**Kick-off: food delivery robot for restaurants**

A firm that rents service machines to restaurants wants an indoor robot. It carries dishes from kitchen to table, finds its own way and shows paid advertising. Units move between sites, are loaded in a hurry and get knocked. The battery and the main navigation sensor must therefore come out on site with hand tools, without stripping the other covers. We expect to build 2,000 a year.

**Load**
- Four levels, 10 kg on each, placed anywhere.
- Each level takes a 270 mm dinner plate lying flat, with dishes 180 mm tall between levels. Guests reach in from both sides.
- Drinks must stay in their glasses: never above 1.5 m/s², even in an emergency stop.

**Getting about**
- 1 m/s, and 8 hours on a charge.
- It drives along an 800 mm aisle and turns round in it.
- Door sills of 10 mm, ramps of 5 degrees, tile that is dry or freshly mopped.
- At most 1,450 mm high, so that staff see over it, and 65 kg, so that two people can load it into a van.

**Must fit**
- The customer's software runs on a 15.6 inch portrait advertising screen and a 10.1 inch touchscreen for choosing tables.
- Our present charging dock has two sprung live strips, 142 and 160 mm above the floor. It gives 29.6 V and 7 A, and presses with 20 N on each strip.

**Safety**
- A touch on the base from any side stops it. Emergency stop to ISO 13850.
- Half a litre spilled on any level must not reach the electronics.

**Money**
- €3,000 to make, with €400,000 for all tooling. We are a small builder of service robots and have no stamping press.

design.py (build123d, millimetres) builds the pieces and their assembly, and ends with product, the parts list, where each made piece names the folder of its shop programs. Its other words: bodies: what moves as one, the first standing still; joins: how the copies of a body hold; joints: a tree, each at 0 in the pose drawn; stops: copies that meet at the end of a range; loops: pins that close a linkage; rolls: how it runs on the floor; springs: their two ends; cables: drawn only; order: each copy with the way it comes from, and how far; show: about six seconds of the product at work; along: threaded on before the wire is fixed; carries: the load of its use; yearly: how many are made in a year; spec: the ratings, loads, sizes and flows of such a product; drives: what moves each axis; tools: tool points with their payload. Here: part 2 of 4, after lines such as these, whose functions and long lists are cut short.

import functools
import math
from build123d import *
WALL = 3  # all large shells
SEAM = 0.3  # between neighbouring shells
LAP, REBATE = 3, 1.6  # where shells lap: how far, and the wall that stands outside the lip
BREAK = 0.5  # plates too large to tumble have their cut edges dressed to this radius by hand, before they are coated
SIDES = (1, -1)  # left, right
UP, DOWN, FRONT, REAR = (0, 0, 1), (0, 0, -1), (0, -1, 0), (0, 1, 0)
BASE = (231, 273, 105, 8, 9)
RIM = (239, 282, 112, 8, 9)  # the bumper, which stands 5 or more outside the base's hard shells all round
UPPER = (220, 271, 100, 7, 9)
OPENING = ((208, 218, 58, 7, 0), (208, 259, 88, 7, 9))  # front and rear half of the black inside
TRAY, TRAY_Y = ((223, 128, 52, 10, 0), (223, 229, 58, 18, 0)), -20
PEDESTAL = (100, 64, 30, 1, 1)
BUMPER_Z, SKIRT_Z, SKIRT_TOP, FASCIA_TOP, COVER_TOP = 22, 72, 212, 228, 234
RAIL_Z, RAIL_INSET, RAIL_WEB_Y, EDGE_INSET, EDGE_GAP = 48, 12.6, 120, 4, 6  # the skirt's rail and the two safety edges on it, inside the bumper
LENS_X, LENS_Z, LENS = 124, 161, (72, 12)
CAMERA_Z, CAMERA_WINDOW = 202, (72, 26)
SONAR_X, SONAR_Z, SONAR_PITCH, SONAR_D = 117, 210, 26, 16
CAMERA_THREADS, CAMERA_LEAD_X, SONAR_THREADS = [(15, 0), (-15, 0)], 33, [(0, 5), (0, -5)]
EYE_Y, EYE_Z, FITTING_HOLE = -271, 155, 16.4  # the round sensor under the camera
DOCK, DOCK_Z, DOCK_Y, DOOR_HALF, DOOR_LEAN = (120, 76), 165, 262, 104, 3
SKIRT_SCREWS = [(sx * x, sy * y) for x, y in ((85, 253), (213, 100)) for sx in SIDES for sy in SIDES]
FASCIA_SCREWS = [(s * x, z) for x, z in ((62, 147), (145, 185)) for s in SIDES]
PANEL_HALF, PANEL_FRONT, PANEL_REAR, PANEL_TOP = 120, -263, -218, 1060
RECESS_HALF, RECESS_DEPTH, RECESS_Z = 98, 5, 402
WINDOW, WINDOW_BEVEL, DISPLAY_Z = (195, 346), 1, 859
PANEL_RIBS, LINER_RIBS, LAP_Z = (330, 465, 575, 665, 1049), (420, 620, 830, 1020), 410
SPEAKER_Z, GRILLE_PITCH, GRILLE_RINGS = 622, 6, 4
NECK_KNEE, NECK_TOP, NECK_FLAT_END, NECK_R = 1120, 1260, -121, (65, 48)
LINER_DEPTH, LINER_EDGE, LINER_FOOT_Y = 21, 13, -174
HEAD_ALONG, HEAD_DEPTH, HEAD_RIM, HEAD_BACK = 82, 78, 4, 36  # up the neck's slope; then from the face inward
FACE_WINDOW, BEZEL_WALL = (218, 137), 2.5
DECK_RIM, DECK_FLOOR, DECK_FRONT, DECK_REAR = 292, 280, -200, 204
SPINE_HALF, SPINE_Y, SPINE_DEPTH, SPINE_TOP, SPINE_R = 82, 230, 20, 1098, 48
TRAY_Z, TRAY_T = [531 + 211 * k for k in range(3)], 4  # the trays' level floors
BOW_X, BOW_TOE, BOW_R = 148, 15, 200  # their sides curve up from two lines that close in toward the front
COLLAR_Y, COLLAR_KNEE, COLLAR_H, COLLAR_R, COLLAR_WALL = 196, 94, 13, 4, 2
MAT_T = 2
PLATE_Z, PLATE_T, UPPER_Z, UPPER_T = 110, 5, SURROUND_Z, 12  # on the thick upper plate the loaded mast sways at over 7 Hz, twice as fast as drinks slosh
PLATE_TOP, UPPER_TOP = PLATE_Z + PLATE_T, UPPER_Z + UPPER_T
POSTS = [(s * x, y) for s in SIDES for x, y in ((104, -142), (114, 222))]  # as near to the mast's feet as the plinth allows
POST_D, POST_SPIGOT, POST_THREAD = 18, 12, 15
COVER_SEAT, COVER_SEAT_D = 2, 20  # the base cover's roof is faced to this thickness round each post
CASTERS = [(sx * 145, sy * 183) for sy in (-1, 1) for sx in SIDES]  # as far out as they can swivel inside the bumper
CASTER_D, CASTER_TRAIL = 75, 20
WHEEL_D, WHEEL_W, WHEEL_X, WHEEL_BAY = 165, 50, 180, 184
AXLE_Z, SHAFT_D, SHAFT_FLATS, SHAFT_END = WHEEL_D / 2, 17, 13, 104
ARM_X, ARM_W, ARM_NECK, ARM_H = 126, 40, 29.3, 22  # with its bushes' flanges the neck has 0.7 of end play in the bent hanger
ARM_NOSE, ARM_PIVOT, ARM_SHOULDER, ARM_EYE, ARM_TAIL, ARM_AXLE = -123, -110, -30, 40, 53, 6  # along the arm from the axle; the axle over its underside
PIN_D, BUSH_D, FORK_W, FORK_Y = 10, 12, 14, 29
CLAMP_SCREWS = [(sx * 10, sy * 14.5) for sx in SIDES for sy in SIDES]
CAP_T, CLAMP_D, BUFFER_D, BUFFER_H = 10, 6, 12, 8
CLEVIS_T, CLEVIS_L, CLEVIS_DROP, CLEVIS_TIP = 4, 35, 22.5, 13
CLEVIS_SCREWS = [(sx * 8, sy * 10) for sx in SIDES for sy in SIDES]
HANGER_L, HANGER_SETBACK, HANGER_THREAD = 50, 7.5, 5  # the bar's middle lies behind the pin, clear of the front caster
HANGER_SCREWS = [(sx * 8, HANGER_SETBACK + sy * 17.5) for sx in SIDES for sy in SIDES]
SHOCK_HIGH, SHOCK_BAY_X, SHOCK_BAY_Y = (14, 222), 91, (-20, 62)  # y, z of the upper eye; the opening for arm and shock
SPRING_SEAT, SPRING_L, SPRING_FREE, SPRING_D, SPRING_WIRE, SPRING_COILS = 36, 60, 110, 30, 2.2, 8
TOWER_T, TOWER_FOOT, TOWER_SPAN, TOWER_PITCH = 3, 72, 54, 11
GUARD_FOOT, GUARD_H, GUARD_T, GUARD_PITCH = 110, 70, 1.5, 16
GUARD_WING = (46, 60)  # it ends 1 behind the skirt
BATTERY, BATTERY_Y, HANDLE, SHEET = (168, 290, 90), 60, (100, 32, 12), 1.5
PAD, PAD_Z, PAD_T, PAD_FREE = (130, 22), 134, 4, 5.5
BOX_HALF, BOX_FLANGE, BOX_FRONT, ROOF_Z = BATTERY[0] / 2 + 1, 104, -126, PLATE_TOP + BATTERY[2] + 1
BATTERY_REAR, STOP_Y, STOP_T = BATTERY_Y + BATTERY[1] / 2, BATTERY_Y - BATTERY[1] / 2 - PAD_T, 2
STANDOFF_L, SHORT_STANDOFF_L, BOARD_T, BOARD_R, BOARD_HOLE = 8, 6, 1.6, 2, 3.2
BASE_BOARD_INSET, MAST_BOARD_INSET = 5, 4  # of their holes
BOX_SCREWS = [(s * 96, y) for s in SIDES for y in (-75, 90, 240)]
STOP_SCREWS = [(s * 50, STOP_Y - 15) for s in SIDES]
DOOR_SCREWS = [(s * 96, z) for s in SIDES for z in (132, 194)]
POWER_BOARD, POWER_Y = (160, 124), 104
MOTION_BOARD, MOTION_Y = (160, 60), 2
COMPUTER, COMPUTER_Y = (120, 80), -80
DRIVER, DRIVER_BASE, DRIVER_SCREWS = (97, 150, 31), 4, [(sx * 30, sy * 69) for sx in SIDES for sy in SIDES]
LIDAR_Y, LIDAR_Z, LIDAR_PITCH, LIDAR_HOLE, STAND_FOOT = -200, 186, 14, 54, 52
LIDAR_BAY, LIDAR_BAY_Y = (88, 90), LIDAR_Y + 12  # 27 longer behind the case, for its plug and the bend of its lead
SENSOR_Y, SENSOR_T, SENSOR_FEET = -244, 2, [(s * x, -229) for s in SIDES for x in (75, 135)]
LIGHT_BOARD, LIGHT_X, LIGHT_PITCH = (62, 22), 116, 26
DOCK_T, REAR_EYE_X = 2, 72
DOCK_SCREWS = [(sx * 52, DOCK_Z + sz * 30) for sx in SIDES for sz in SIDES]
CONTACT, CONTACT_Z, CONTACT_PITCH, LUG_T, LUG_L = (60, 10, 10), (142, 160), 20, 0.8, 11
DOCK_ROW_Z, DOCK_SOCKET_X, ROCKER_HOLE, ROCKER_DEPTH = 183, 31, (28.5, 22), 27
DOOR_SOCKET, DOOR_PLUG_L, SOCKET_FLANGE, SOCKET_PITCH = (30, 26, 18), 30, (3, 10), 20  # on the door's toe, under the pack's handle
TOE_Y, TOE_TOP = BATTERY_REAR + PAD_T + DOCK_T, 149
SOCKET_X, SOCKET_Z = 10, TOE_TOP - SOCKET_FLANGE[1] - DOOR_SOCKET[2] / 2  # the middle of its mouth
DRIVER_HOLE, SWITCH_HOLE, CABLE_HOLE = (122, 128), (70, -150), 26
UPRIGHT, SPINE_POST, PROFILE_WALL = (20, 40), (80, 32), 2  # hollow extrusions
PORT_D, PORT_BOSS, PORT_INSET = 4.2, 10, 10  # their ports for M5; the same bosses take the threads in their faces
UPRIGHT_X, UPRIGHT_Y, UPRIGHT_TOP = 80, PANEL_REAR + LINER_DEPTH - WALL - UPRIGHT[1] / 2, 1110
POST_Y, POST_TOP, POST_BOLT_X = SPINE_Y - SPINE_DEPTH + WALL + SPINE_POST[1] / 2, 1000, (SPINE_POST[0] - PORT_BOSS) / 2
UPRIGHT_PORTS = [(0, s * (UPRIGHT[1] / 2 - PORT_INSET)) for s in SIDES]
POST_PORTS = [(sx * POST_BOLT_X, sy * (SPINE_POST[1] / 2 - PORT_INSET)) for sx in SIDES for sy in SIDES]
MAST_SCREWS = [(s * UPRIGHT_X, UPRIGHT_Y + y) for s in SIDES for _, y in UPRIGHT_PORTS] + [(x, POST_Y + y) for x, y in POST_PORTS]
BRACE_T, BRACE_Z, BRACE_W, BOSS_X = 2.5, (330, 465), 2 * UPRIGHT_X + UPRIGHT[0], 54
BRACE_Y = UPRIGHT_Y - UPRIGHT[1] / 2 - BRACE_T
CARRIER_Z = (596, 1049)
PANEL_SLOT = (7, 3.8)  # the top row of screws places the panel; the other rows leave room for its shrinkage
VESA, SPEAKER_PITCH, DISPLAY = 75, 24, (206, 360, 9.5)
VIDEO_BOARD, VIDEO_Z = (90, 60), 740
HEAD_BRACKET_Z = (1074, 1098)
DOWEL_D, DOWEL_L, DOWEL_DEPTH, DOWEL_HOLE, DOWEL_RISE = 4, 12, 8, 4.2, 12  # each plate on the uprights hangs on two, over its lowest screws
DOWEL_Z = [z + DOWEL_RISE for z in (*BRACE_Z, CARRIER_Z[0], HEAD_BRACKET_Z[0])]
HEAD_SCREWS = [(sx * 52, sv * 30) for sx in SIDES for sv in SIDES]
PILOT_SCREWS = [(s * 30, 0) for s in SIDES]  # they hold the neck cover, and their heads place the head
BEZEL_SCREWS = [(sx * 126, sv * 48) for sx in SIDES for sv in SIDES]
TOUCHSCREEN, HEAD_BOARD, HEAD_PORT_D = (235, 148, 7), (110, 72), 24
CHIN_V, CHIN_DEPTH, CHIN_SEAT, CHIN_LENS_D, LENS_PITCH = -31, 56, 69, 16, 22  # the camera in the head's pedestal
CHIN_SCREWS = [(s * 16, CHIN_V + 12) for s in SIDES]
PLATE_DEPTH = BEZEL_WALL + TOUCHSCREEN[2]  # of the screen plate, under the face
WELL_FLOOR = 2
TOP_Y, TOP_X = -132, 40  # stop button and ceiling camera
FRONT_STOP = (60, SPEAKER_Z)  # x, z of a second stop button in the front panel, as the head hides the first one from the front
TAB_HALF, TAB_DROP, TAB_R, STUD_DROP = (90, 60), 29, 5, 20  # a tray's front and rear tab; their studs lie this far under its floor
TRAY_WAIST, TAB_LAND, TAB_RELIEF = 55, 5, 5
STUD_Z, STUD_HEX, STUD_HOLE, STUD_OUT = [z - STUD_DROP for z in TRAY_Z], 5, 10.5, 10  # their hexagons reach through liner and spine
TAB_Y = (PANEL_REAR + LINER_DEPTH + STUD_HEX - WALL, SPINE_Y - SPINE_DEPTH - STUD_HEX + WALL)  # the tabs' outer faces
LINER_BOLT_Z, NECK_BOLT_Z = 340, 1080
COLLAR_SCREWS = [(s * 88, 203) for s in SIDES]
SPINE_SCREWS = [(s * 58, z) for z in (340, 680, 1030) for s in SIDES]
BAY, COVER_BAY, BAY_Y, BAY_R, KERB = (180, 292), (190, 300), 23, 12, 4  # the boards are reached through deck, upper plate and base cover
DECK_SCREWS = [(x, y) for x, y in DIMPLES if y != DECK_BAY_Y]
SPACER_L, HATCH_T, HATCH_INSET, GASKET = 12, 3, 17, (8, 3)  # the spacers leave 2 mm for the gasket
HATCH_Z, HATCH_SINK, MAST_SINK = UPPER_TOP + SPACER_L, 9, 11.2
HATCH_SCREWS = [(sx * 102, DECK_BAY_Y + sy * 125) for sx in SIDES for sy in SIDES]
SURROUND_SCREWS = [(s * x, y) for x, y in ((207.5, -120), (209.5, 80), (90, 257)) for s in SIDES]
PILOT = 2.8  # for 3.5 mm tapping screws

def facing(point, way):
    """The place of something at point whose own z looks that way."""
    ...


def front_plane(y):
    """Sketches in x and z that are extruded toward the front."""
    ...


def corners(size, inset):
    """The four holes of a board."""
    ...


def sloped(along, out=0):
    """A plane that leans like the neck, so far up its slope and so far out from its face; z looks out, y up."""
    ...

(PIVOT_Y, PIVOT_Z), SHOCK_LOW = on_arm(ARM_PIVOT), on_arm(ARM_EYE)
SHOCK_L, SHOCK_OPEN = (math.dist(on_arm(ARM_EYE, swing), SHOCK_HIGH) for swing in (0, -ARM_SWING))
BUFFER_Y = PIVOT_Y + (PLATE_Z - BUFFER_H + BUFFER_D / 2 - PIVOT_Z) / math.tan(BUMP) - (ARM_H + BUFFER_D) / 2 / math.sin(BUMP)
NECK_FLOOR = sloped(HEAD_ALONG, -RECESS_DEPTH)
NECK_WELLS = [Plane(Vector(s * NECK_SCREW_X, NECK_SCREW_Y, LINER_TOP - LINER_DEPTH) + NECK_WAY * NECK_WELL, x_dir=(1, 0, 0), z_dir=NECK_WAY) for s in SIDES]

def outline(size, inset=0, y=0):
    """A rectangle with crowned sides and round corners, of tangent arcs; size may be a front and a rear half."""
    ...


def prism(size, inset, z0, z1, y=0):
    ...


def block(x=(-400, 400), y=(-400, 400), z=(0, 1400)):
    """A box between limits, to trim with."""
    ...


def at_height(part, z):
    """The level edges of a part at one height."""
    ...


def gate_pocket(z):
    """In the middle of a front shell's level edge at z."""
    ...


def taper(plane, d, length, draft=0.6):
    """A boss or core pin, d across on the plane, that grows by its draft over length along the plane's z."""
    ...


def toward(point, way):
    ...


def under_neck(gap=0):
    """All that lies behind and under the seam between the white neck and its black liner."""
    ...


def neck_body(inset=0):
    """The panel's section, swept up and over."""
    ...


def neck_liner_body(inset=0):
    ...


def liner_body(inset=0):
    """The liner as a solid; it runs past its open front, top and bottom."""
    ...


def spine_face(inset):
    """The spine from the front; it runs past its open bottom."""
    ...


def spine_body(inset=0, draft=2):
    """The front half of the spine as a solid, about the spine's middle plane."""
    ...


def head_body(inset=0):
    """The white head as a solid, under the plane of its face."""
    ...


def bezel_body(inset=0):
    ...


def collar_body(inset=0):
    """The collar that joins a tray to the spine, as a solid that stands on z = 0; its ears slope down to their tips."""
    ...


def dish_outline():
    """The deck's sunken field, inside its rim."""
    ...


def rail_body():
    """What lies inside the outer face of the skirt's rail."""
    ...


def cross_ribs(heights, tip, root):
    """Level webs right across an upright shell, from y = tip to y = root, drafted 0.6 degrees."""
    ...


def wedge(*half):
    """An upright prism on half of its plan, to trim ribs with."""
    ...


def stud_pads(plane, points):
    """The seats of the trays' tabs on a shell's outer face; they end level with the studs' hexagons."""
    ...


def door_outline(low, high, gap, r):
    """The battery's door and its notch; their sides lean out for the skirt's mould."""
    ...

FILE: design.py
def make_liner():
    """The black back of the front panel."""
    back, lip = front_plane(PANEL_REAR + LINER_DEPTH).reverse(), PANEL_HALF - REBATE - SEAM
    studs = [back.to_local_coords(Vector(s * UPRIGHT_X, back.origin.Y, z)) for s in SIDES for z in STUD_Z]
    with BuildPart() as part:
        add(liner_body())
        add(block(y=(-400, LINER_FOOT_Y), z=(DECK_RIM + SEAM, PANEL_TOP)), mode=Mode.INTERSECT)
        add(prism(OPENING, SEAM, 200, 1200), mode=Mode.INTERSECT)
        add(liner_body(WALL), mode=Mode.SUBTRACT)
        add([block(sorted((s * (lip - 1.5), s * lip)), (PANEL_REAR - LAP, PANEL_REAR + 1), (LAP_Z, PANEL_TOP)) for s in SIDES])
        add(cross_ribs(LINER_RIBS, back.origin.Y - WALL - 6, back.origin.Y - 1) & wedge((60, back.origin.Y - 10), (68, back.origin.Y)))
        add(stud_pads(back, studs))
        add([holes(back, [(STUD_HOLE, studs)]), holes(front_plane(back.origin.Y), [(CLEAR[5], mirrored([(UPRIGHT_X, LINER_BOLT_Z)]))], 10)], mode=Mode.SUBTRACT)
    return part.part


def neck_holes():
    """Drilled after moulding: place, way into the wall and diameter."""
    head = [(NECK_FLOOR.from_local_coords((x, v, 0)), -NECK_FLOOR.z_dir, d) for x, v, d in [(0, 0, HEAD_PORT_D), *((x, v, 4.5) for x, v in HEAD_SCREWS + PILOT_SCREWS)]]
    return head + [(Vector(s * TOP_X, TOP_Y, NECK_TOP - RECESS_DEPTH), Vector(DOWN), 16.5) for s in SIDES]


def make_neck_cover(drilled=True):
    with BuildPart() as part:
        add(neck_body())
        add([neck_body(WALL), under_neck(), block(z=(0, PANEL_TOP + SEAM))], mode=Mode.SUBTRACT)
        for well in NECK_WELLS:
            add(taper(well.offset(WELL_FLOOR), 6.5, 40) & neck_body(1.5))
            add(taper(well.offset(WELL_FLOOR), PILOT, 40, -0.5) & neck_body(WALL - 0.5), mode=Mode.SUBTRACT)
        if drilled:
            add([Solid.make_cylinder(d / 2, 8, toward(at - way * 2, way)) for at, way, d in neck_holes()], mode=Mode.SUBTRACT)
    return part.part


def make_neck_liner(drilled=True):
    with BuildPart() as part:
        add(neck_liner_body())
        add([neck_liner_body(WALL), block(z=(0, PANEL_TOP + SEAM)), gate_pocket(PANEL_TOP + SEAM)], mode=Mode.SUBTRACT)
        for well in NECK_WELLS:
            add(taper(well.offset(WELL_FLOOR).reverse(), 12, 30, 1) - (under_neck() - neck_liner_body(1.5)))
            add(taper(well.reverse(), 8, 40, 1), mode=Mode.SUBTRACT)
            add(Solid.make_cylinder(3.8 / 2, 5, well.offset(-1)), mode=Mode.SUBTRACT)
        if drilled:
            with Locations([facing((s * UPRIGHT_X, PANEL_REAR + LINER_DEPTH, NECK_BOLT_Z), REAR) for s in SIDES]):
                Hole(5.5 / 2, 5)
    return part.part


CHIN_LENSES = [Vector(k * LENS_PITCH, -PEDESTAL[1], -CHIN_DEPTH) for k in (-1, 0, 1)]  # drilled up the slope after moulding
CHIN_DRILL = 16


def make_head_shell(drilled=True):
    """A white tub."""
    seat = -PLATE_DEPTH - SHEET
    with BuildPart() as part:
        add(head_body())
        add(head_body(WALL), mode=Mode.SUBTRACT)
        for x, v in BEZEL_SCREWS:
            add(taper(toward((x, v, seat), DOWN), 11, 30, 1) & head_body(1.5))
            add([taper(toward((x, v, seat - WELL_FLOOR), DOWN), 7, 30, 1), Solid.make_cylinder(3.2 / 2, 5, toward((x, v, seat + 1), DOWN))], mode=Mode.SUBTRACT)
        add([taper(toward((x, v, 9 - HEAD_DEPTH), DOWN), 9.5, 8) for x, v in HEAD_SCREWS])
        with Locations([(x, v, -HEAD_DEPTH) for x, v in HEAD_SCREWS]):
            Cylinder(5 / 2, 20, mode=Mode.SUBTRACT)
        add([taper(toward((x, v, -CHIN_SEAT), DOWN), 6, HEAD_DEPTH - CHIN_SEAT - 1) for x, v in CHIN_SCREWS])
        add([taper(toward((x, v, -CHIN_SEAT), DOWN), 2.3, HEAD_DEPTH - CHIN_SEAT - WALL, -0.5) for x, v in CHIN_SCREWS], mode=Mode.SUBTRACT)
        add(holes(Plane.XY.offset(-HEAD_DEPTH), [(FITTING_HOLE, [(0, 0)]), (7.4, PILOT_SCREWS)], 10), mode=Mode.SUBTRACT)
        if drilled:
            add([Solid.make_cylinder(CHIN_LENS_D / 2, CHIN_DRILL, toward(at, REAR)) for at in CHIN_LENSES], mode=Mode.SUBTRACT)
    return part.part


def make_head_bezel():
    seat = -PLATE_DEPTH
    with BuildPart() as part:
        add(bezel_body())
        add(bezel_body(BEZEL_WALL), mode=Mode.SUBTRACT)
        with BuildSketch(Plane.XY.offset(-BEZEL_WALL - 0.5)):
            RectangleRounded(*FACE_WINDOW, 3)
        extrude(amount=4, taper=-20, mode=Mode.SUBTRACT)
        add([taper(toward((x, v, seat), UP), 6, TOUCHSCREEN[2] + 1) for x, v in BEZEL_SCREWS])
        add([taper(toward((x, v, seat), UP), 2.3, TOUCHSCREEN[2] + 0.6, -0.5) for x, v in BEZEL_SCREWS], mode=Mode.SUBTRACT)
    return part.part


def spine_shell():
    with BuildPart() as part:
        add(spine_body())
        add([spine_body(WALL), block(z=(0, DECK_RIM + SEAM))], mode=Mode.SUBTRACT)
    return part.part


def make_spine_front():
    studs = [(s * POST_BOLT_X, z) for s in SIDES for z in STUD_Z]
    with BuildPart() as part:
        add(spine_shell())
        with BuildSketch(front_plane(0)):
            add(spine_face(REBATE))
            add(spine_face(WALL - 0.2), mode=Mode.SUBTRACT)
            Rectangle(400, 2 * (DECK_RIM + SEAM), mode=Mode.SUBTRACT)
        extrude(amount=LAP, dir=REAR)
        for x, z in SPINE_SCREWS:
            add(taper(toward((x, 0, z), FRONT), 6.5, SPINE_DEPTH - 2))
            add(taper(toward((x, 0, z), FRONT), PILOT, SPINE_DEPTH - WALL, -0.5), mode=Mode.SUBTRACT)
        add(stud_pads(front_plane(-SPINE_DEPTH), studs))
        add(holes(front_plane(-SPINE_DEPTH), [(STUD_HOLE, studs)]), mode=Mode.SUBTRACT)
    return part.part


def make_spine_rear():
    """The same shell, turned round, with a rebate for the lip and wells for the screws"""
    with BuildPart() as part:
        add(spine_shell())
        extrude(front_plane(0) * spine_face(REBATE - 0.2), amount=LAP + 0.2, dir=FRONT, mode=Mode.SUBTRACT)
        for x, z in SPINE_SCREWS:
            add(taper(toward((x, 0, z), FRONT), 12, SPINE_DEPTH - 2, 1))
            add([taper(toward((x, -WELL_FLOOR, z), FRONT), 8, SPINE_DEPTH, 1), Solid.make_cylinder(3.8 / 2, 5, toward((x, 1, z), FRONT))], mode=Mode.SUBTRACT)
    return part.part


BOW = Plane.XY.rotated((0, 0, -BOW_TOE)).shift_origin((BOW_X, 0, 0))  # its y runs along the line where a tray's left side leaves the floor


def tray_plan():
    """Bowed sides and round corners. Behind the column a waist leads to the front tab; the rear tab has a relief at each end."""
    front, root = TRAY_Y - TRAY[0][1], [y + way * (TAB_R + TRAY_T) for y, way in zip(TAB_Y, SIDES)]
    with BuildSketch() as plan:
        add(outline(TRAY, y=TRAY_Y))
        with Locations((0, root[0])):
            Rectangle(2 * TAB_HALF[0], front - root[0], align=(Align.CENTER, Align.MIN))
        for s in SIDES:
            gap = front - root[0] - TAB_LAND
            SlotCenterPoint((s * BOW_X, front - gap / 2), (s * (TRAY_WAIST + gap / 2), front - gap / 2), gap, mode=Mode.SUBTRACT)
            SlotCenterPoint((s * (TAB_HALF[1] + TAB_RELIEF / 2), SPINE_Y), (s * (TAB_HALF[1] + TAB_RELIEF / 2), root[1]), TAB_RELIEF, mode=Mode.SUBTRACT)
        with Locations((0, root[1])):
            Rectangle(2 * TAB_HALF[1], SPINE_DEPTH, align=(Align.CENTER, Align.MIN), mode=Mode.SUBTRACT)
        fillet([plan.vertices().sort_by_distance((s * TAB_HALF[0], root[0] + TAB_LAND, 0))[0] for s in SIDES], 3)
    return plan.sketch.face()


def tray_side():
    """The left side of a tray, rolled up from its floor; its edge stays square to the sheet."""
    with BuildLine(BOW * Plane.XZ.offset(-300)) as bow:
        JernArc((0, 0), (1, 0), BOW_R, 40)
    with BuildPart() as plan:
        extrude(outline(TRAY, y=TRAY_Y), amount=BOW_R, both=True)
    with BuildPart() as part:
        skin = (Face.extrude(bow.edge(), BOW.y_dir * -600) & plan.part).face()
        thicken(skin, TRAY_T, normal_override=DOWN)
    return part.part


def tray_tab(y, half, way, stud_x):
    """Bent down from the floor, with its outer face at y; its two open slots drop onto the studs"""
    root = y + way * (TAB_R + TRAY_T)
    with BuildPart() as part:
        add(folded([(root + way, -TRAY_T / 2), (y + way * TRAY_T / 2, -TRAY_T / 2), (y + way * TRAY_T / 2, -TAB_DROP)], TRAY_T, 2 * half, radius=TAB_R))
        fillet(part.edges().filter_by(Axis.Y).group_by(Axis.Z)[0], 4)
        with BuildSketch(front_plane(y)):
            with Locations(mirrored([(stud_x, -TAB_DROP)])):
                SlotOverall(2 * (TAB_DROP - STUD_DROP + PORT_SCREW / 2), CLEAR[5], rotation=90)
                Rectangle(6, 6, rotation=45)  # lead-in
        extrude(amount=TRAY_T, both=True, mode=Mode.SUBTRACT)
    return part.part


def make_tray(broken=True):
    """One smooth plate, carried by a tab at each end; z = 0 is its floor."""
    with BuildPart() as part:
        extrude(tray_plan(), amount=TRAY_T, dir=DOWN)
        split(bisect_by=Plane(BOW.origin, z_dir=BOW.x_dir), keep=Keep.BOTTOM)
        add(tray_side())
        split(bisect_by=Plane.YZ, keep=Keep.TOP)
        mirror(about=Plane.YZ)
        add([tray_tab(*tab) for tab in zip(TAB_Y, TAB_HALF, SIDES, (UPRIGHT_X, POST_BOLT_X))])
        if broken:
            skin = [e for f in part.faces() if f.area / f.outer_wire().length > TRAY_T / 2 for e in f.outer_wire().edges()]  # of all faces but the cut ones
            fillet([e for e in skin if skin.count(e) == 1], BREAK)
        add(holes(Plane.XY, [(RIM_HOLE, COLLAR_SCREWS)]), mode=Mode.SUBTRACT)
    return part.part


def make_tray_collar():
    """It covers the gap between tray and spine."""
    with BuildPart() as part:
        add(collar_body())
        add(collar_body(COLLAR_WALL), mode=Mode.SUBTRACT)
        add([taper(toward((x, y, 0), UP), 6.5, COLLAR_H) & collar_body(COLLAR_WALL / 2) for x, y in COLLAR_SCREWS])
        add([taper(toward((x, y, 0), UP), PILOT, 10, -0.5) for x, y in COLLAR_SCREWS], mode=Mode.SUBTRACT)
    return part.part


def make_deck_mat():
    with BuildPart() as part:
        extrude(outline(dish_outline(), 15), amount=MAT_T, dir=UP)
    return part.part


def make_battery_pad():
    """Foam; the door squeezes the pack between two of them"""
    with BuildPart() as part:
        with BuildSketch():
            RectangleRounded(*PAD, 4)
        extrude(amount=PAD_FREE)
    return part.part


# ---- Chassis and mast

CLEAR = {2.5: 2.9, 3: 3.4, 4: 4.5, 5: 5.5, 6: 6.6, 10: 11}  # clearance holes
STANDOFF_HOLE, CLINCH_HOLE, RIM_HOLE, TAPPING_HOLE = 4.2, 5.4, 4.2, 3.8


def mirrored(points):
    return [(s * x, y) for s in SIDES for x, y in points]


LIDAR_THREADS, DISPLAY_THREADS, SPEAKER_HOLES = (corners((pitch, pitch), 0) for pitch in (2 * LIDAR_PITCH, VESA, 2 * SPEAKER_PITCH))
PIVOT_SCREWS = mirrored([(ARM_X + x, PIVOT_Y + y) for x, y in HANGER_SCREWS])
SHOCK_SCREWS = mirrored([(ARM_X + x, SHOCK_HIGH[0] + y) for x, y in CLEVIS_SCREWS])
BUFFERS = mirrored([(ARM_X, BUFFER_Y)])
TOWER_TOP = SHOCK_HIGH[1] + CLEVIS_DROP
TOWER_SCREWS = mirrored([(ARM_X + j * TOWER_PITCH, SHOCK_HIGH[0] + k * TOWER_FOOT) for j in SIDES for k in SIDES])
GUARD_SCREWS = mirrored([(WHEEL_X + j * GUARD_PITCH, k * GUARD_FOOT) for j in SIDES for k in SIDES])
STAND_SCREWS = mirrored([(STAND_FOOT, LIDAR_Y + k * 10) for k in SIDES])
LIDAR_SCREWS = [(x, y + LIDAR_Y) for x, y in LIDAR_THREADS]
ROOF_STANDOFFS = [(x, y + at) for size, at in ((POWER_BOARD, POWER_Y), (MOTION_BOARD, MOTION_Y), (COMPUTER, COMPUTER_Y))
    for x, y in corners(size, BASE_BOARD_INSET)]
LIGHT_SCREWS = mirrored([(LIGHT_X + k * LIGHT_PITCH, LENS_Z) for k in SIDES])
SENSOR_SCREWS = [(x, CAMERA_Z) for x, _ in CAMERA_THREADS] + mirrored([(SONAR_X, SONAR_Z + z) for _, z in SONAR_THREADS])
VIDEO_SCREWS = [(x, z + VIDEO_Z) for x, z in corners(VIDEO_BOARD, MAST_BOARD_INSET)]
VESA_SCREWS = [(x, z + DISPLAY_Z) for x, z in DISPLAY_THREADS]  # VESA 75
SPEAKER_SCREWS = [(x, z + SPEAKER_Z) for x, z in SPEAKER_HOLES]
CONTACT_SCREWS = [(s * CONTACT_PITCH, z) for z in CONTACT_Z for s in SIDES]
SOCKET_HOLES = [((s * SOCKET_PITCH - DOOR_SOCKET[0]) / 2, (DOOR_SOCKET[2] + SOCKET_FLANGE[1]) / 2) for s in SIDES]
SOCKET_SCREWS = [(SOCKET_X + x, SOCKET_Z + z) for x, z in SOCKET_HOLES]


def holes(plane, groups, depth=20):
    """Drills, square to a plane and reaching both ways, for groups of (diameter, points)."""
    with BuildPart() as drills:
        with BuildSketch(plane):
            for d, points in groups:
                with Locations(points):
                    Circle(d / 2)
        extrude(amount=depth / 2, both=True)
    return drills.part


def blind_thread(plane, d, pitch, depth):
    """A tapped hole along the plane's z: the thread, three pitches of plain drilling and the drill's point."""
    core, deep = (d - pitch) / 2, depth + 3 * pitch
    with BuildPart() as hole:
        with BuildSketch(Plane.XZ):
            Polygon((0, 0), (d / 2, 0), (d / 2, depth), (core, depth), (core, deep), (0, deep + 0.6 * core), align=None)
        revolve(axis=Axis.Z)
    return plane * hole.part


def folded(points, t, width, plane=Plane.YZ, radius=None):
    """A strip of sheet along a middle line in the plane; its bends have an inner radius of one thickness, unless another is given."""
    with BuildPart() as strip:
        with BuildLine(plane) as middle:
            FilletPolyline(*points, radius=(radius or t) + t / 2)
        start, second = (plane.from_local_coords(p) for p in points[:2])
        with BuildSketch(Plane(start, x_dir=plane.z_dir, z_dir=second - start)):
            Rectangle(width, t)
        sweep(path=middle.wire())
    return strip.part


def hat(foot, span, top, low, high, t):
    """The middle line of a hat section: half widths over the feet, between the legs and of the top."""
    half = [(foot, low + t / 2), (span, low + t / 2), (top, high + t / 2)]
    return [(-u, v) for u, v in half] + half[::-1]


def make_bottom_plate(broken=True):
    with BuildPart() as part:
        with BuildSketch() as plan:
            add(outline(BASE, 7))
            with BuildSketch(mode=Mode.SUBTRACT) as bays:  # for wheels, shocks and the lidar
                for s in SIDES:
                    with Locations((s * 200, 0)):
                        Rectangle(100, WHEEL_BAY)
                    with Locations((s * (SHOCK_BAY_X + 40), SHOCK_BAY_Y[0])):
                        Rectangle(80, SHOCK_BAY_Y[1] - SHOCK_BAY_Y[0], align=(Align.CENTER, Align.MIN))
                with Locations((0, LIDAR_BAY_Y)):
                    Rectangle(*LIDAR_BAY)
                fillet(bays.vertices(), 6)
        extrude(amount=PLATE_T)
        if broken:
            fillet(part.edges().filter_by(Plane.XY), BREAK)
        threads = BOX_SCREWS + STOP_SCREWS + SENSOR_FEET + SKIRT_SCREWS + BUFFERS + GUARD_SCREWS + STAND_SCREWS + DRIVER_SCREWS
        add(holes(Plane.XY, [(CLEAR[6], POSTS), (CLEAR[HANGER_THREAD], PIVOT_SCREWS), (CLEAR[10], CASTERS), (CABLE_HOLE, [DRIVER_HOLE, SWITCH_HOLE]),
            (5, TOWER_SCREWS), (4, threads)]), mode=Mode.SUBTRACT)
    return part.part


def make_upper_plate(broken=True):
    """The mast's screws are sunk in its underside, and so centre the profiles."""
    with BuildPart() as part:
        with BuildSketch():
            add(outline(UPPER, 3.8))
            with Locations((0, BAY_Y)):
                RectangleRounded(*BAY, BAY_R, mode=Mode.SUBTRACT)
        extrude(amount=UPPER_T)
        if broken:
            fillet(part.edges().filter_by(Plane.XY), BREAK)
        add(holes(Plane.XY, [(CLEAR[6], POSTS), (RIM_HOLE, SURROUND_SCREWS), (4, DECK_SCREWS + HATCH_SCREWS)], 3 * UPPER_T), mode=Mode.SUBTRACT)
        with Locations([facing((x, y, 0), DOWN) for x, y in MAST_SCREWS]):
            CounterSinkHole(CLEAR[5] / 2, MAST_SINK / 2, counter_sink_angle=90)
    return part.part


POST_L, POST_STEP, CHAMFER = UPPER_Z - PLATE_TOP, COVER_SEAT + 0.3, 0.5


def make_post():
    """Its spigot carries the upper plate and locates the base cover, which lies on the shoulder and isn't clamped."""
    with BuildPart() as part:
        Cylinder(POST_D / 2, POST_L - POST_STEP, align=(Align.CENTER, Align.CENTER, Align.MIN))
        Cylinder(POST_SPIGOT / 2, POST_L, align=(Align.CENTER, Align.CENTER, Align.MIN))
        chamfer(at_height(part.part, 0) + at_height(part.part, POST_L), CHAMFER)
        add([blind_thread(toward((0, 0, z), way), 6, 1, POST_THREAD) for z, way in ((0, UP), (POST_L, DOWN))], mode=Mode.SUBTRACT)
    return part.part


SEAT_W, SEAT_DEPTH = SHAFT_D + 0.1, ARM_AXLE + SHAFT_FLATS / 2  # for the hub motor's 17 mm shaft, which stands 0.5 proud for the cap


def arm_outline():
    with BuildSketch() as plan:
        left = [(ARM_NECK / 2, ARM_NOSE), (ARM_NECK / 2, ARM_SHOULDER - 12), (ARM_W / 2, ARM_SHOULDER), (ARM_W / 2, ARM_TAIL)]
        Polygon(*left, *[(-x, y) for x, y in left[::-1]], align=None)
        fillet(plan.vertices().filter_by_position(Axis.Y, ARM_SHOULDER - 13, ARM_SHOULDER + 1), 8)
        fillet(plan.vertices().filter_by(lambda v: v.Y < ARM_NOSE + 1 or v.Y > ARM_TAIL - 1), 3)
    return plan.sketch


def make_swing_arm():
    """The same for both sides; the origin is on its underside, under the axle's middle."""
    with BuildPart() as part:
        extrude(arm_outline(), amount=ARM_H, dir=UP)
        with BuildSketch():
            SlotCenterPoint((0, ARM_TAIL), (0, FORK_Y), FORK_W)
        extrude(amount=ARM_H, mode=Mode.SUBTRACT)
        Box(2 * ARM_W, SEAT_W, 2 * SEAT_DEPTH, mode=Mode.SUBTRACT)
        add(holes(Plane.XY, [(CLAMP_D, CLAMP_SCREWS)], 3 * ARM_H), mode=Mode.SUBTRACT)
        for y, d, width in ((ARM_PIVOT, BUSH_D, ARM_NECK), (ARM_EYE, PIN_D, ARM_W)):  # H7
            with Locations([facing((s * width / 2, y, ARM_H / 2), (s, 0, 0)) for s in SIDES]):
                CounterSinkHole(d / 2, d / 2 + CHAMFER, width / 2 + 1, 90)
    return part.part


def make_axle_cap():
    """Its four screws take 6 N m, and press the shaft's flats with 20 kN."""
    with BuildPart() as part:
        with BuildSketch():
            RectangleRounded(ARM_W, 48, 4)
        extrude(amount=CAP_T)
        add(holes(Plane.XY, [(CLEAR[CLAMP_D], CLAMP_SCREWS)], 2 * CAP_T), mode=Mode.SUBTRACT)
    return part.part


HANGER_DROP = PLATE_Z - PIVOT_Z


def u_bracket(drop, length, thread, screws, setback=0):
    """Its back lies so far over the pin, whose middle is the origin."""
    half, top = (ARM_W - CLEVIS_T) / 2, drop - CLEVIS_T / 2
    with BuildPart() as part:
        add(folded([(-half, -CLEVIS_TIP), (-half, top), (half, top), (half, -CLEVIS_TIP)], CLEVIS_T, length, Plane.XZ.offset(-setback)))
        add([holes(Plane.YZ, [(PIN_D, [(0, 0)])], 60), holes(Plane.XY.offset(top), [(thread, screws)], 8)], mode=Mode.SUBTRACT)
    return part.part


def make_clevis():
    """For the shock's upper eye."""
    with BuildPart() as part:
        add(u_bracket(CLEVIS_DROP, CLEVIS_L, 4, CLEVIS_SCREWS))
        fillet(part.edges().filter_by(Axis.X).group_by(Axis.Z)[0], 5)
    return part.part


def make_pivot_hanger():
    """Of flat bar, for the arm's pivot. Its four screws take 4.5 N m, and keep the wheel running straight."""
    return u_bracket(HANGER_DROP, HANGER_L, HANGER_THREAD, HANGER_SCREWS, HANGER_SETBACK)


def make_shock_tower():
    """An arch; its shoulders let the brake's punch in."""
    half = [(TOWER_FOOT + 10, TOWER_T / 2), (TOWER_SPAN, TOWER_T / 2), (TOWER_SPAN - 4, 95), (24, TOWER_TOP - PLATE_TOP + TOWER_T / 2)]
    with BuildPart() as part:
        add(folded([(-y, z) for y, z in half] + half[::-1], TOWER_T, ARM_W))
        add(holes(Plane.XY, [(CLEAR[5], [(j * TOWER_PITCH, k * TOWER_FOOT) for j in SIDES for k in SIDES])]), mode=Mode.SUBTRACT)
        add(holes(Plane.XY.offset(TOWER_TOP - PLATE_TOP), [(CLEAR[4], CLEVIS_SCREWS)]), mode=Mode.SUBTRACT)
    return part.part


def make_wheel_guard():
    """Its wing backs the middle of the skirt's side against a knock."""
    half = [(GUARD_FOOT + 9, GUARD_T / 2), (GUARD_FOOT - 13, GUARD_T / 2), (78, 41), (40, GUARD_H)]
    with BuildPart() as part:
        add(folded([(-y, z) for y, z in half] + half[::-1], GUARD_T, WHEEL_W + 2))
        with BuildSketch(Plane.XY.offset(GUARD_H)):
            RectangleRounded(*GUARD_WING, 5, align=(Align.MIN, Align.CENTER))
        extrude(amount=GUARD_T / 2, both=True)
        add(holes(Plane.XY, [(CLEAR[4], [(j * GUARD_PITCH, k * GUARD_FOOT) for j in SIDES for k in SIDES])], 6), mode=Mode.SUBTRACT)
    return part.part


def make_battery_box():
    """A tunnel from which the pack slides out to the rear. Its roof carries the boards, and two tabs take the door's screws."""
    x, low, top, tab = BOX_HALF + SHEET / 2, PLATE_TOP + SHEET / 2, ROOF_Z + SHEET / 2, DOCK_Y - DOCK_T - SHEET / 2
    half, end, clear = [(BOX_FLANGE, low), (x, low), (x, top)], tab - 6, (PLATE_TOP + 7, ROOF_Z - 3)
    with BuildPart() as part:
        add(folded([(-u, z) for u, z in half] + half[::-1], SHEET, end - BOX_FRONT, front_plane((BOX_FRONT + end) / 2)))
        add([block(y=(BATTERY_REAR, 400), z=(clear[1], 400)), block(y=(SHOCK_BAY_Y[0] - 4, SHOCK_BAY_Y[1] + 4), z=(0, clear[0]))], mode=Mode.SUBTRACT)
        add([folded([(s * x, end - 10), (s * x, tab), (s * BOX_FLANGE, tab)], SHEET, clear[1] - clear[0], Plane.XY.offset(sum(clear) / 2)) for s in SIDES])
        add([holes(Plane.XY.offset(low), [(CLEAR[4], BOX_SCREWS)], 6), holes(Plane.XY.offset(top), [(STANDOFF_HOLE, ROOF_STANDOFFS)], 6),
            holes(front_plane(tab), [(CLINCH_HOLE, DOOR_SCREWS)], 6)], mode=Mode.SUBTRACT)
    return part.part


def make_battery_stop():
    y, z = STOP_Y - STOP_T / 2, PLATE_TOP + STOP_T / 2
    with BuildPart() as part:
        add(folded([(y - 23, z), (y, z), (y, PAD_Z + PAD[1] / 2 + 2)], STOP_T, PAD[0] + 10))
        add(holes(Plane.XY.offset(z), [(CLEAR[4], STOP_SCREWS)]), mode=Mode.SUBTRACT)
    return part.part


def make_lidar_stand():
    """Its feet lie under the bottom plate: four screws let it down through the plate, with the lidar on it."""
    with BuildPart() as part:
        add(folded(hat(STAND_FOOT + 8, STAND_FOOT - 12, 30, -PLATE_T - SENSOR_T, LIDAR_Z - PLATE_TOP - SENSOR_T, SENSOR_T), SENSOR_T, 38, Plane.XZ))
        add(holes(Plane.XY, [(CLEAR[4], [(x, y - LIDAR_Y) for x, y in STAND_SCREWS])]), mode=Mode.SUBTRACT)
        add(holes(Plane.XY.offset(LIDAR_Z - PLATE_TOP), [(CLEAR[3], [(x, y - LIDAR_Y) for x, y in LIDAR_SCREWS])]), mode=Mode.SUBTRACT)
    return part.part

def make_sensor_bracket():
    """Carries camera, ultrasonic pairs, light boards and the fascia; its foot is cut away over the lidar's opening."""
    y, z = SENSOR_Y + SENSOR_T / 2, PLATE_TOP + SENSOR_T / 2
    leads = [(16, [(CAMERA_LEAD_X, CAMERA_Z), *mirrored([(LIGHT_X, LENS_Z)])]), (13, [(0, EYE_Z), *mirrored([(SONAR_X - SONAR_PITCH / 2, SONAR_Z)])])]
    with BuildPart() as part:
        add(folded([(y + 22, z), (y, z), (y, 222)], SENSOR_T, 304))
        add(block((-LIDAR_BAY[0] / 2, LIDAR_BAY[0] / 2), z=(0, PLATE_TOP + 9)), mode=Mode.SUBTRACT)
        add(holes(Plane.XY.offset(z), [(CLEAR[4], SENSOR_FEET)]), mode=Mode.SUBTRACT)
        add(holes(front_plane(y), [(TAPPING_HOLE, FASCIA_SCREWS), (CLEAR[3], SENSOR_SCREWS), (STANDOFF_HOLE, LIGHT_SCREWS), *leads]), mode=Mode.SUBTRACT)
    return part.part


def make_dock_bracket():
    """The battery's door. It carries the dock panel and the rear sensors, and its foot reaches in to the pack; the socket for its leads sits on the toe."""
    y, z, toe = DOCK_Y - DOCK_T / 2, PLATE_TOP + 1 + DOCK_T / 2, TOE_Y - DOCK_T / 2
    with BuildPart() as part:
        add(folded([(toe, TOE_TOP), (toe, z), (y, z), (y, PAD_Z)], DOCK_T, BATTERY[0] - 8))
        extrude(front_plane(DOCK_Y) * door_outline(PLATE_TOP + 9, ROOF_Z, 0, 4), amount=DOCK_T)
        with BuildSketch(front_plane(DOCK_Y)):
            with Locations((0, DOCK_Z)):
                RectangleRounded(92, 64, 4)
        extrude(amount=DOCK_T, mode=Mode.SUBTRACT)
        add(holes(front_plane(y), [(3, DOCK_SCREWS), (CLEAR[4], DOOR_SCREWS), (FITTING_HOLE, mirrored([(REAR_EYE_X, DOCK_ROW_Z)]))]), mode=Mode.SUBTRACT)
        add(holes(front_plane(toe), [(3, SOCKET_SCREWS)]), mode=Mode.SUBTRACT)
    return part.part


def make_dock_panel():
    with BuildPart() as part:
        with BuildSketch(front_plane(DOCK_Y + WALL)):
            with Locations((0, DOCK_Z)):
                RectangleRounded(*DOCK, 6)
            with Locations((0, DOCK_ROW_Z)):
                Rectangle(*ROCKER_HOLE, mode=Mode.SUBTRACT)
            with Locations([(0, z) for z in CONTACT_Z]):  # the leads are screwed straight onto the brass
                RectangleRounded(2 * LUG_L + 4, 7, 2, mode=Mode.SUBTRACT)
        extrude(amount=WALL)
        add(holes(front_plane(DOCK_Y), [(CLEAR[3], DOCK_SCREWS + CONTACT_SCREWS), (FITTING_HOLE, mirrored([(DOCK_SOCKET_X, DOCK_ROW_Z)]))]), mode=Mode.SUBTRACT)
    return part.part


CONTACT_THREAD = 6


def make_contact():
    with BuildPart() as part:
        Box(*CONTACT, align=(Align.CENTER, Align.CENTER, Align.MIN))
        add([blind_thread(toward((k * CONTACT_PITCH, 0, 0), UP), 3, 0.5, CONTACT_THREAD) for k in (-1, 0, 1)], mode=Mode.SUBTRACT)
    return part.part


PORT_SCREW, PORT_THREAD, FACE_THREAD = 5, 18, PORT_INSET + 0.8
UPRIGHT_THREADS = [((0, way[1] * -UPRIGHT[1] / 2, z - UPPER_TOP), way) for way, heights in ((REAR, BRACE_Z + CARRIER_Z + HEAD_BRACKET_Z),
    (FRONT, (LINER_BOLT_Z, *STUD_Z, NECK_BOLT_Z))) for z in heights]  # place and way in
UPRIGHT_DOWELS = [(0, -UPRIGHT[1] / 2, z - UPPER_TOP) for z in DOWEL_Z]
POST_THREADS = [((x, -SPINE_POST[1] / 2, z - UPPER_TOP), REAR) for x, z in mirrored([(POST_BOLT_X, z) for z in STUD_Z])]


def profile_section(size, ports):
    """A box with a boss from the nearer face round each port."""
    with BuildSketch() as section:
        RectangleRounded(*size, 2)
        with BuildSketch(mode=Mode.SUBTRACT) as void:
            Rectangle(size[0] - 2 * PROFILE_WALL, size[1] - 2 * PROFILE_WALL)
            with Locations([(x, math.copysign(size[1] / 2, y)) for x, y in ports]):
                Rectangle(PORT_BOSS, min(2 * PORT_INSET + PORT_BOSS + 2, size[1]), mode=Mode.SUBTRACT)
            fillet(void.vertices(), 1.2)
        with Locations(ports):
            Circle(PORT_D / 2, mode=Mode.SUBTRACT)
    return section.sketch.face()


def mast_profile(size, ports, length, threads):
    with BuildPart() as part:
        extrude(profile_section(size, ports), amount=length, dir=UP)
        with Locations(ports):
            Cylinder(PORT_SCREW / 2, 2 * PORT_THREAD, mode=Mode.SUBTRACT)
        with Locations([facing(at, -Vector(way)) for at, way in threads]):
            Hole(PORT_SCREW / 2, FACE_THREAD)  # through to the port
    return part.part


def make_upright():
    with BuildPart() as part:
        add(mast_profile(UPRIGHT, UPRIGHT_PORTS, UPRIGHT_TOP - UPPER_TOP, UPRIGHT_THREADS))
        with Locations([facing(at, FRONT) for at in UPRIGHT_DOWELS]):
            Hole(DOWEL_D / 2, PORT_INSET)  # H7
    return part.part


def make_spine_post():
    return mast_profile(SPINE_POST, POST_PORTS, POST_TOP - UPPER_TOP, POST_THREADS)


def make_brace():
    """With slots for cable ties."""
    with BuildPart() as part:
        with BuildSketch():
            RectangleRounded(BRACE_W, 38, 4)
            with GridLocations(22, 0, 4, 1):
                SlotOverall(14, 4, rotation=90, mode=Mode.SUBTRACT)
            with Locations(mirrored([(BOSS_X, 0)])):
                SlotOverall(*PANEL_SLOT, rotation=90, mode=Mode.SUBTRACT)
        extrude(amount=BRACE_T)
        add(holes(Plane.XY, [(CLEAR[5], mirrored([(UPRIGHT_X, 0)])), (DOWEL_HOLE, mirrored([(UPRIGHT_X, DOWEL_RISE)]))]), mode=Mode.SUBTRACT)
    return part.part


def make_display_carrier():
    with BuildPart() as part:
        with BuildSketch(front_plane(BRACE_Y + BRACE_T)):
            with Locations((0, sum(CARRIER_Z) / 2)):
                RectangleRounded(BRACE_W, CARRIER_Z[1] - CARRIER_Z[0] + 20, 4)
            with Locations((0, VIDEO_Z + 52), (0, DISPLAY_Z + 110)):  # the display's lead and its vent
                RectangleRounded(90, 24, 6, mode=Mode.SUBTRACT)
            with Locations(mirrored([(BOSS_X, CARRIER_Z[0])])):
                SlotOverall(*PANEL_SLOT, rotation=90, mode=Mode.SUBTRACT)
        extrude(amount=BRACE_T)
        add(holes(front_plane(BRACE_Y), [(CLEAR[5], mirrored([(UPRIGHT_X, z) for z in CARRIER_Z])), (DOWEL_HOLE, mirrored([(UPRIGHT_X, DOWEL_Z[2])])),
            (TAPPING_HOLE, mirrored([(BOSS_X, CARRIER_Z[1])])), (CLEAR[4], VESA_SCREWS), (STANDOFF_HOLE, VIDEO_SCREWS), (2.5, SPEAKER_SCREWS),
            (52, [(0, SPEAKER_Z)]), (FITTING_HOLE, [FRONT_STOP])]), mode=Mode.SUBTRACT)
    return part.part


def make_head_bracket():
    middle, y = sloped(0, -RECESS_DEPTH - WALL - BRACE_T / 2), BRACE_Y + BRACE_T / 2
    knee, tip = (middle.from_local_coords((0, along, 0)) for along in ((y - middle.origin.Y) / middle.y_dir.Y, HEAD_ALONG + 44))
    with BuildPart() as part:
        add(folded([(y, PANEL_TOP + 3), (knee.Y, knee.Z), (tip.Y, tip.Z)], BRACE_T, BRACE_W))
        add(holes(front_plane(y), [(CLEAR[5], mirrored([(UPRIGHT_X, z) for z in HEAD_BRACKET_Z])), (DOWEL_HOLE, mirrored([(UPRIGHT_X, DOWEL_Z[3])]))]),
            mode=Mode.SUBTRACT)
        add(holes(NECK_FLOOR, [(CLEAR[4], HEAD_SCREWS), (4, PILOT_SCREWS), (CABLE_HOLE, [(0, 0)])]), mode=Mode.SUBTRACT)
    return part.part


def make_camera_bracket():
    """Holds the head's depth camera, which looks down the neck's slope, at table tops and the floor ahead; drawn under the head's face."""
    v, z = CHIN_V + SHEET / 2, SHEET / 2 - CHIN_SEAT
    with BuildPart() as part:
        add(folded([(v + 18, z), (v, z), (v, 7 - CHIN_DEPTH)], SHEET, 46))
        add([holes(Plane.XY.offset(z), [(3.2, CHIN_SCREWS)], 6), holes(front_plane(v), [(CLEAR[3], [(x, -CHIN_DEPTH) for x, _ in CAMERA_THREADS])], 6)],
            mode=Mode.SUBTRACT)
    return part.part


def make_screen_plate():
    """Presses the touchscreen into the bezel and carries the head's computer."""
    with BuildPart() as part:
        with BuildSketch():
            RectangleRounded(266, 112, 6)
            with Locations((80, 0)):
                RectangleRounded(16, 50, 4, mode=Mode.SUBTRACT)
        extrude(amount=SHEET)
        add(holes(Plane.XY, [(3.2, BEZEL_SCREWS), (STANDOFF_HOLE, corners(HEAD_BOARD, MAST_BOARD_INSET))]), mode=Mode.SUBTRACT)
    return part.part


def bare_board(size, points):
    with BuildPart() as part:
        with BuildSketch():
            RectangleRounded(*size, BOARD_R)
            with Locations(points):
                Circle(BOARD_HOLE / 2, mode=Mode.SUBTRACT)
        extrude(amount=BOARD_T)
    return part.part


def make_power_board():
    return bare_board(POWER_BOARD, corners(POWER_BOARD, BASE_BOARD_INSET))


def make_motion_board():
    return bare_board(MOTION_BOARD, corners(MOTION_BOARD, BASE_BOARD_INSET))


def make_light_board():
    return bare_board(LIGHT_BOARD, mirrored([(LIGHT_PITCH, 0)]))


# ---- Bought parts, to their catalogue sizes


def turned(*profile):
    """A solid of revolution from (radius, z) points."""
    with BuildPart() as part:
        with BuildSketch(Plane.XZ):
            Polygon(*profile, align=None)
        revolve(axis=Axis.Z)
    return part.part


def ring(inner, outer, z0, z1):
    return turned((inner / 2, z0), (outer / 2, z0), (outer / 2, z1), (inner / 2, z1))


def hexagon(flats, z0, z1):
    with BuildPart() as part:
        with BuildSketch(Plane.XY.offset(z0)):
            RegularPolygon(flats / 2, 6, major_radius=False)
        extrude(amount=z1 - z0)
    return part.part


@functools.cache
def screw(name):
    """ISO 7380 button head, ISO 4762 cap head, ISO 10642 countersunk or pan-head tapping screw, by its name."""
    kind, size = name.split()
    d, length = map(float, size.lstrip("M").split("x"))
    if kind == "ISO10642":
        with BuildPart() as part:
            add(turned((0, -length), (0.38 * d, -length), (d / 2, 0.12 * d - length), (d / 2, -0.62 * d), (1.12 * d, 0), (0, 0)))
            add(hexagon(0.625 * d, -0.4 * d, 0), mode=Mode.SUBTRACT)
        return part.part
    if kind == "TAPPING":
        head, high, key, tip = 1.89 * d, 0.83 * d, 0.7 * d, [(0, -length), (0.1 * d, -length), (d / 2, 0.8 * d - length)]
    else:
        head, high, key = {"ISO7380": {2.5: (4.7, 1.4, 1.5), 3: (5.7, 1.65, 2), 4: (7.6, 2.2, 2.5), 5: (9.5, 2.75, 3), 6: (10.5, 3.3, 4)},
            "ISO4762": {4: (7, 4, 3), 6: (10, 6, 5)}}[kind][d]
        tip = [(0, -length), (0.38 * d, -length), (d / 2, 0.12 * d - length)]
    crown = [(head / 2, 0.9 * high), (0.45 * head, high)] if kind == "ISO4762" else [(head / 2, 0.3 * high), (0.42 * head, 0.65 * high), (0.27 * head, high)]
    with BuildPart() as part:
        add(turned(*tip, (d / 2, 0), (head / 2, 0), *crown, (0, high)))
        add(hexagon(key, 0.4 * high, high), mode=Mode.SUBTRACT)
    return part.part


def nut(d, flats, high, collar=0):
    with BuildPart() as part:
        add(hexagon(flats, 0, high))
        if collar:
            add(ring(0, 0.94 * flats, high, high + collar))
        Cylinder(d / 2, 40, mode=Mode.SUBTRACT)
    return part.part


def make_shoulder_screw():
    """ISO 7379, 10 x 40 with M8."""
    r = PIN_D / 2 - 0.015
    with BuildPart() as part:
        add(turned((0, -ARM_W - 13), (3.4, -ARM_W - 13), (4, -ARM_W - 12.4), (4, -ARM_W), (r, -ARM_W), (r, 0), (8, 0), (8, 7), (0, 7)))
        add(hexagon(5, 3, 7), mode=Mode.SUBTRACT)
    return part.part


def make_bush():
    """Made 0.04 over its H7 seat."""
    bore, skin = PIN_D / 2 + 0.02, BUSH_D / 2 + 0.02
    return turned((bore, -9), (skin - 0.4, -9), (skin, -8), (skin, 0), (9, 0), (9, 1), (bore, 1))


def make_grommet():
    """Snaps into a cable hole of the bottom plate."""
    r = CABLE_HOLE / 2
    return turned((r - 2, -2), (r + 1, -2), (r + 1, 0), (r, 0), (r, PLATE_T), (r + 3, PLATE_T), (r + 3, PLATE_T + 2), (r - 2, PLATE_T + 2))


def make_spacer():
    with BuildPart() as part:
        add([hexagon(7, 0, SPACER_L), ring(0, 4, -6, 0)])
        add(ring(0, 4, SPACER_L - 8, SPACER_L), mode=Mode.SUBTRACT)
    return part.part


def make_gasket():
    """Foam tape under the hatch's edge, outside the deck's dimples and screws; at its free thickness, which the hatch squeezes by a third."""
    with BuildPart() as part:
        with BuildSketch():
            add(outline(dish_outline(), HATCH_INSET + 0.5))
            add(outline(dish_outline(), HATCH_INSET + 0.5 + GASKET[0]), mode=Mode.SUBTRACT)
        extrude(amount=GASKET[1], dir=UP)
    return part.part


def make_edge_trim():
    """Right round the upper plate's bay: a kerb that keeps spills off the boards, and the cable trunk off the cut edge."""
    with BuildPart() as part:
        add([case((BAY[0] + 2 * KERB, BAY[1] + 2 * KERB, KERB), BAY_R + KERB, UPPER_T), case((*BAY, UPPER_T), BAY_R)])
        add(case((BAY[0] - 2, BAY[1] - 2, UPPER_T + KERB), BAY_R - 1), mode=Mode.SUBTRACT)
    return part.part


def make_ring_terminal():
    with BuildPart() as part:
        add([ring(3.2, 5.5, 0, LUG_T), block((-6, -2), (-1.5, 1.5), (0, LUG_T)), facing((-5, 0, 2), (-1, 0, 0)) * ring(0, 3.8, 0, LUG_L - 5)])
    return part.part


def make_buffer():
    with BuildPart() as part:
        add(ring(0, BUFFER_D, -BUFFER_H, 0))
        fillet(at_height(part.part, -BUFFER_H), BUFFER_D / 2 - 0.01)
        add(ring(0, 4, 0, PLATE_T))
    return part.part


def make_carrier_stud():
    """A hexagon spacer with a stud at each end; the origin is on the profile's face."""
    with BuildPart() as part:
        add([hexagon(8, 0, STUD_HEX), ring(0, PORT_SCREW, -8, STUD_HEX + STUD_OUT)])
    return part.part


def make_flange_nut():
    with BuildPart() as part:
        add([nut(PORT_SCREW, 8, 5), ring(PORT_SCREW, 11.8, 0, 1)])
    return part.part


def make_dowel():
    r = DOWEL_D / 2
    return turned((0, 0), (r - 0.4, 0), (r, 0.4), (r, DOWEL_L - 0.4), (r - 0.4, DOWEL_L), (0, DOWEL_L))


def make_bumper_switch():
    """A safety edge on the skirt's rail, 1 mm behind the bumper's wall. It opens after 2 mm more, before a foot or a table's leg meets the base's hard shells.
    The head overhangs it: what stands that high is left to the lidar, the head's depth camera and, for glass, the ultrasonic pairs."""
    with BuildPart() as part:
        add(prism(RIM, EDGE_INSET, RAIL_Z + 1, SKIRT_Z - SEAM))
        add(rail_body(), mode=Mode.SUBTRACT)
        add(block(y=(-400, -EDGE_GAP / 2)), mode=Mode.INTERSECT)
    return part.part


BATTERY_PLUG = (-62, BATTERY[1] / 2 + 7, 70)


def make_battery():
    """On its rear end are a handle and the keyed plug for power and data."""
    with BuildPart() as part:
        add(case(BATTERY, 6))
        with BuildSketch(Plane.XY.offset(38)):
            with Locations((0, BATTERY[1] / 2)):
                RectangleRounded(HANDLE[0], 2 * HANDLE[1], 14)
                RectangleRounded(HANDLE[0] - 14, 2 * HANDLE[1] - 14, 7, mode=Mode.SUBTRACT)
        extrude(amount=HANDLE[2])
        with Locations(BATTERY_PLUG):
            Box(26, 14, 14)
    return part.part


HUB_BEARINGS = (-22, 10)  # 6003, 17 x 35 x 10


def make_hub_stator():
    """Hollow shaft with two flats, and the wound stack on its web; z points outward."""
    end, shoulder = SHAFT_END - WHEEL_X, ARM_X + ARM_W / 2 - WHEEL_X
    with BuildPart() as part:
        add(turned((4, end), (SHAFT_D / 2 - 0.5, end), (SHAFT_D / 2, end + 0.5), (SHAFT_D / 2, -12), (11, -12), (11, -3), (34, -3), (34, -12), (55, -12),
            (55, 12), (34, 12), (34, 3), (11, 3), (11, 10), (SHAFT_D / 2, 10), (SHAFT_D / 2, 21), (0, 21), (0, -6), (4, -6)))
        add([block(y=sorted((s * SHAFT_FLATS / 2, s * 20)), z=(end, shoulder)) for s in SIDES], mode=Mode.SUBTRACT)
    return part.part


def make_hub_rotor():
    """Rim and both side covers."""
    half = WHEEL_W / 2
    with BuildPart() as part:
        add(turned((9, -half), (66, -half), (66, half - 2), (52, half - 2), (48, half - 4), (28, half - 4), (24, half), (0, half)))
        add(turned((0, -22), (17.5, -22), (17.5, -12), (22, -12), (22, -21), (59, -21), (59, 18), (22, 18), (22, 10), (17.5, 10), (17.5, 20), (15, 20),
            (15, 22), (0, 22)), mode=Mode.SUBTRACT)
    return part.part


def make_hub_tyre():
    with BuildPart() as part:
        add(ring(132, WHEEL_D, -WHEEL_W / 2, WHEEL_W / 2))
        fillet(part.edges().filter_by(GeomType.CIRCLE).group_by(SortBy.RADIUS)[-1], 10)
        add([ring(WHEEL_D - 4, WHEEL_D + 2, z - 1, z + 1) for z in (-7, 7)], mode=Mode.SUBTRACT)
    return part.part


CUP_Z, GLAND_Z = 27, 50  # the floor of the lower spring cup, and the body's lower end


def make_shock_body():
    """Both halves of the shock are drawn from its lower eye, along z. The piston meets the gland when the wheel hangs."""
    top = SPRING_SEAT + SPRING_L
    with BuildPart() as part:
        add(turned((4.05, GLAND_Z - 1.5), (9, GLAND_Z - 1.5), (9, top - 3), (11.5, top - 3), (11.5, top), (17, top), (17, top + 4), (7, top + 4), (7, SHOCK_L - 6), (0, SHOCK_L - 6),
            (0, top + 2), (7, top + 2), (7, GLAND_Z), (4.05, GLAND_Z)))
        add(facing((0, 0, SHOCK_L), (1, 0, 0)) * ring(PIN_D + 0.04, 20, -15.8, 15.8))
    return part.part


def make_shock_rod():
    piston = GLAND_Z + SHOCK_OPEN - SHOCK_L
    with BuildPart() as part:
        add(turned((0, 6), (5, 6), (5, CUP_Z - 4), (11.5, CUP_Z - 4), (11.5, SPRING_SEAT - 4), (17, SPRING_SEAT - 4), (17, SPRING_SEAT), (11.5, SPRING_SEAT),
            (11.5, SPRING_SEAT + 3), (9.5, SPRING_SEAT + 3), (9.5, CUP_Z), (4, CUP_Z), (4, piston), (6.95, piston), (6.95, piston + 6), (0, piston + 6)))
        add(facing((0, 0, 0), (1, 0, 0)) * ring(PIN_D + 0.04, 20, 0.2 - FORK_W / 2, FORK_W / 2 - 0.2))
    return part.part


def make_shock_spring():
    """Long and soft: 1.4 N/mm, fitted 50 mm shorter than it is free. With its own weight the wheel carries 134 N at rest, 94 hanging and 173 on its buffer,
    less 0.4 of its braking force. Half of the empty robot is left on the casters, and over a third with both wheels on a sill."""
    with BuildPart() as part:
        with BuildLine():
            coil = Helix((SPRING_L - SPRING_WIRE) / SPRING_COILS, SPRING_L - SPRING_WIRE, (SPRING_D - SPRING_WIRE) / 2, center=(0, 0, SPRING_WIRE / 2))
        with BuildSketch(Plane(coil @ 0, z_dir=coil % 0)):
            Circle(SPRING_WIRE / 2)
        sweep(path=coil, is_frenet=True)
    return part.part


def make_caster_stem():
    """The stem and fork of a caster are drawn from the floor under its stem."""
    with BuildPart() as part:
        add(turned((0, 86), (9, 86), (9, 90), (6, 90), (6, PLATE_Z - 8), (17, PLATE_Z - 8), (17, PLATE_Z - 6), (5, PLATE_Z - 6), (5, PLATE_Z + 19),
            (0, PLATE_Z + 19)))
        add(hexagon(22, PLATE_Z - 6, PLATE_Z))
    return part.part


def make_caster_fork():
    with BuildPart() as part:
        with BuildSketch(Plane.YZ):
            Polygon((CASTER_TRAIL - 11, CASTER_D / 2 - 6), (CASTER_TRAIL + 12, CASTER_D / 2), (20, 83), (-18, 83), align=None)
            with Locations((CASTER_TRAIL, CASTER_D / 2)):
                Circle(13)
                Circle(5.05, mode=Mode.SUBTRACT)
        extrude(amount=6, both=True)
        add(turned((0, 82), (22, 82), (22, PLATE_Z - 8), (6.05, PLATE_Z - 8), (6.05, 90.1), (9.5, 90.1), (9.5, 85.5), (0, 85.5)))
    return part.part


def make_caster_wheel():
    """Twin wheels on one axle, along z."""
    r = CASTER_D / 2
    half = [(5, 6.3), (r - 3, 6.3), (r, 9), (r, 21), (r - 3, 24), (r - 10, 24), (r - 12, 22), (0, 22)]
    return turned(*half, *[(u, -z) for u, z in half[::-1]])


def case(size, radius, z=0):
    """A housing that stands on z."""
    with BuildPart() as part:
        with BuildSketch(Plane.XY.offset(z)):
            RectangleRounded(*size[:2], radius)
        extrude(amount=size[2])
    return part.part


def make_motor_driver():
    """Two channels; it hangs from z = 0 by its base plate."""
    with BuildPart() as part:
        add([case((*DRIVER[:2], DRIVER_BASE), 4, -DRIVER_BASE), case((DRIVER[0], DRIVER[1] - 26, DRIVER[2]), 3, -DRIVER[2])])
        add(holes(Plane.XY, [(CLEAR[4], DRIVER_SCREWS)], 2 * DRIVER_BASE), mode=Mode.SUBTRACT)
    return part.part
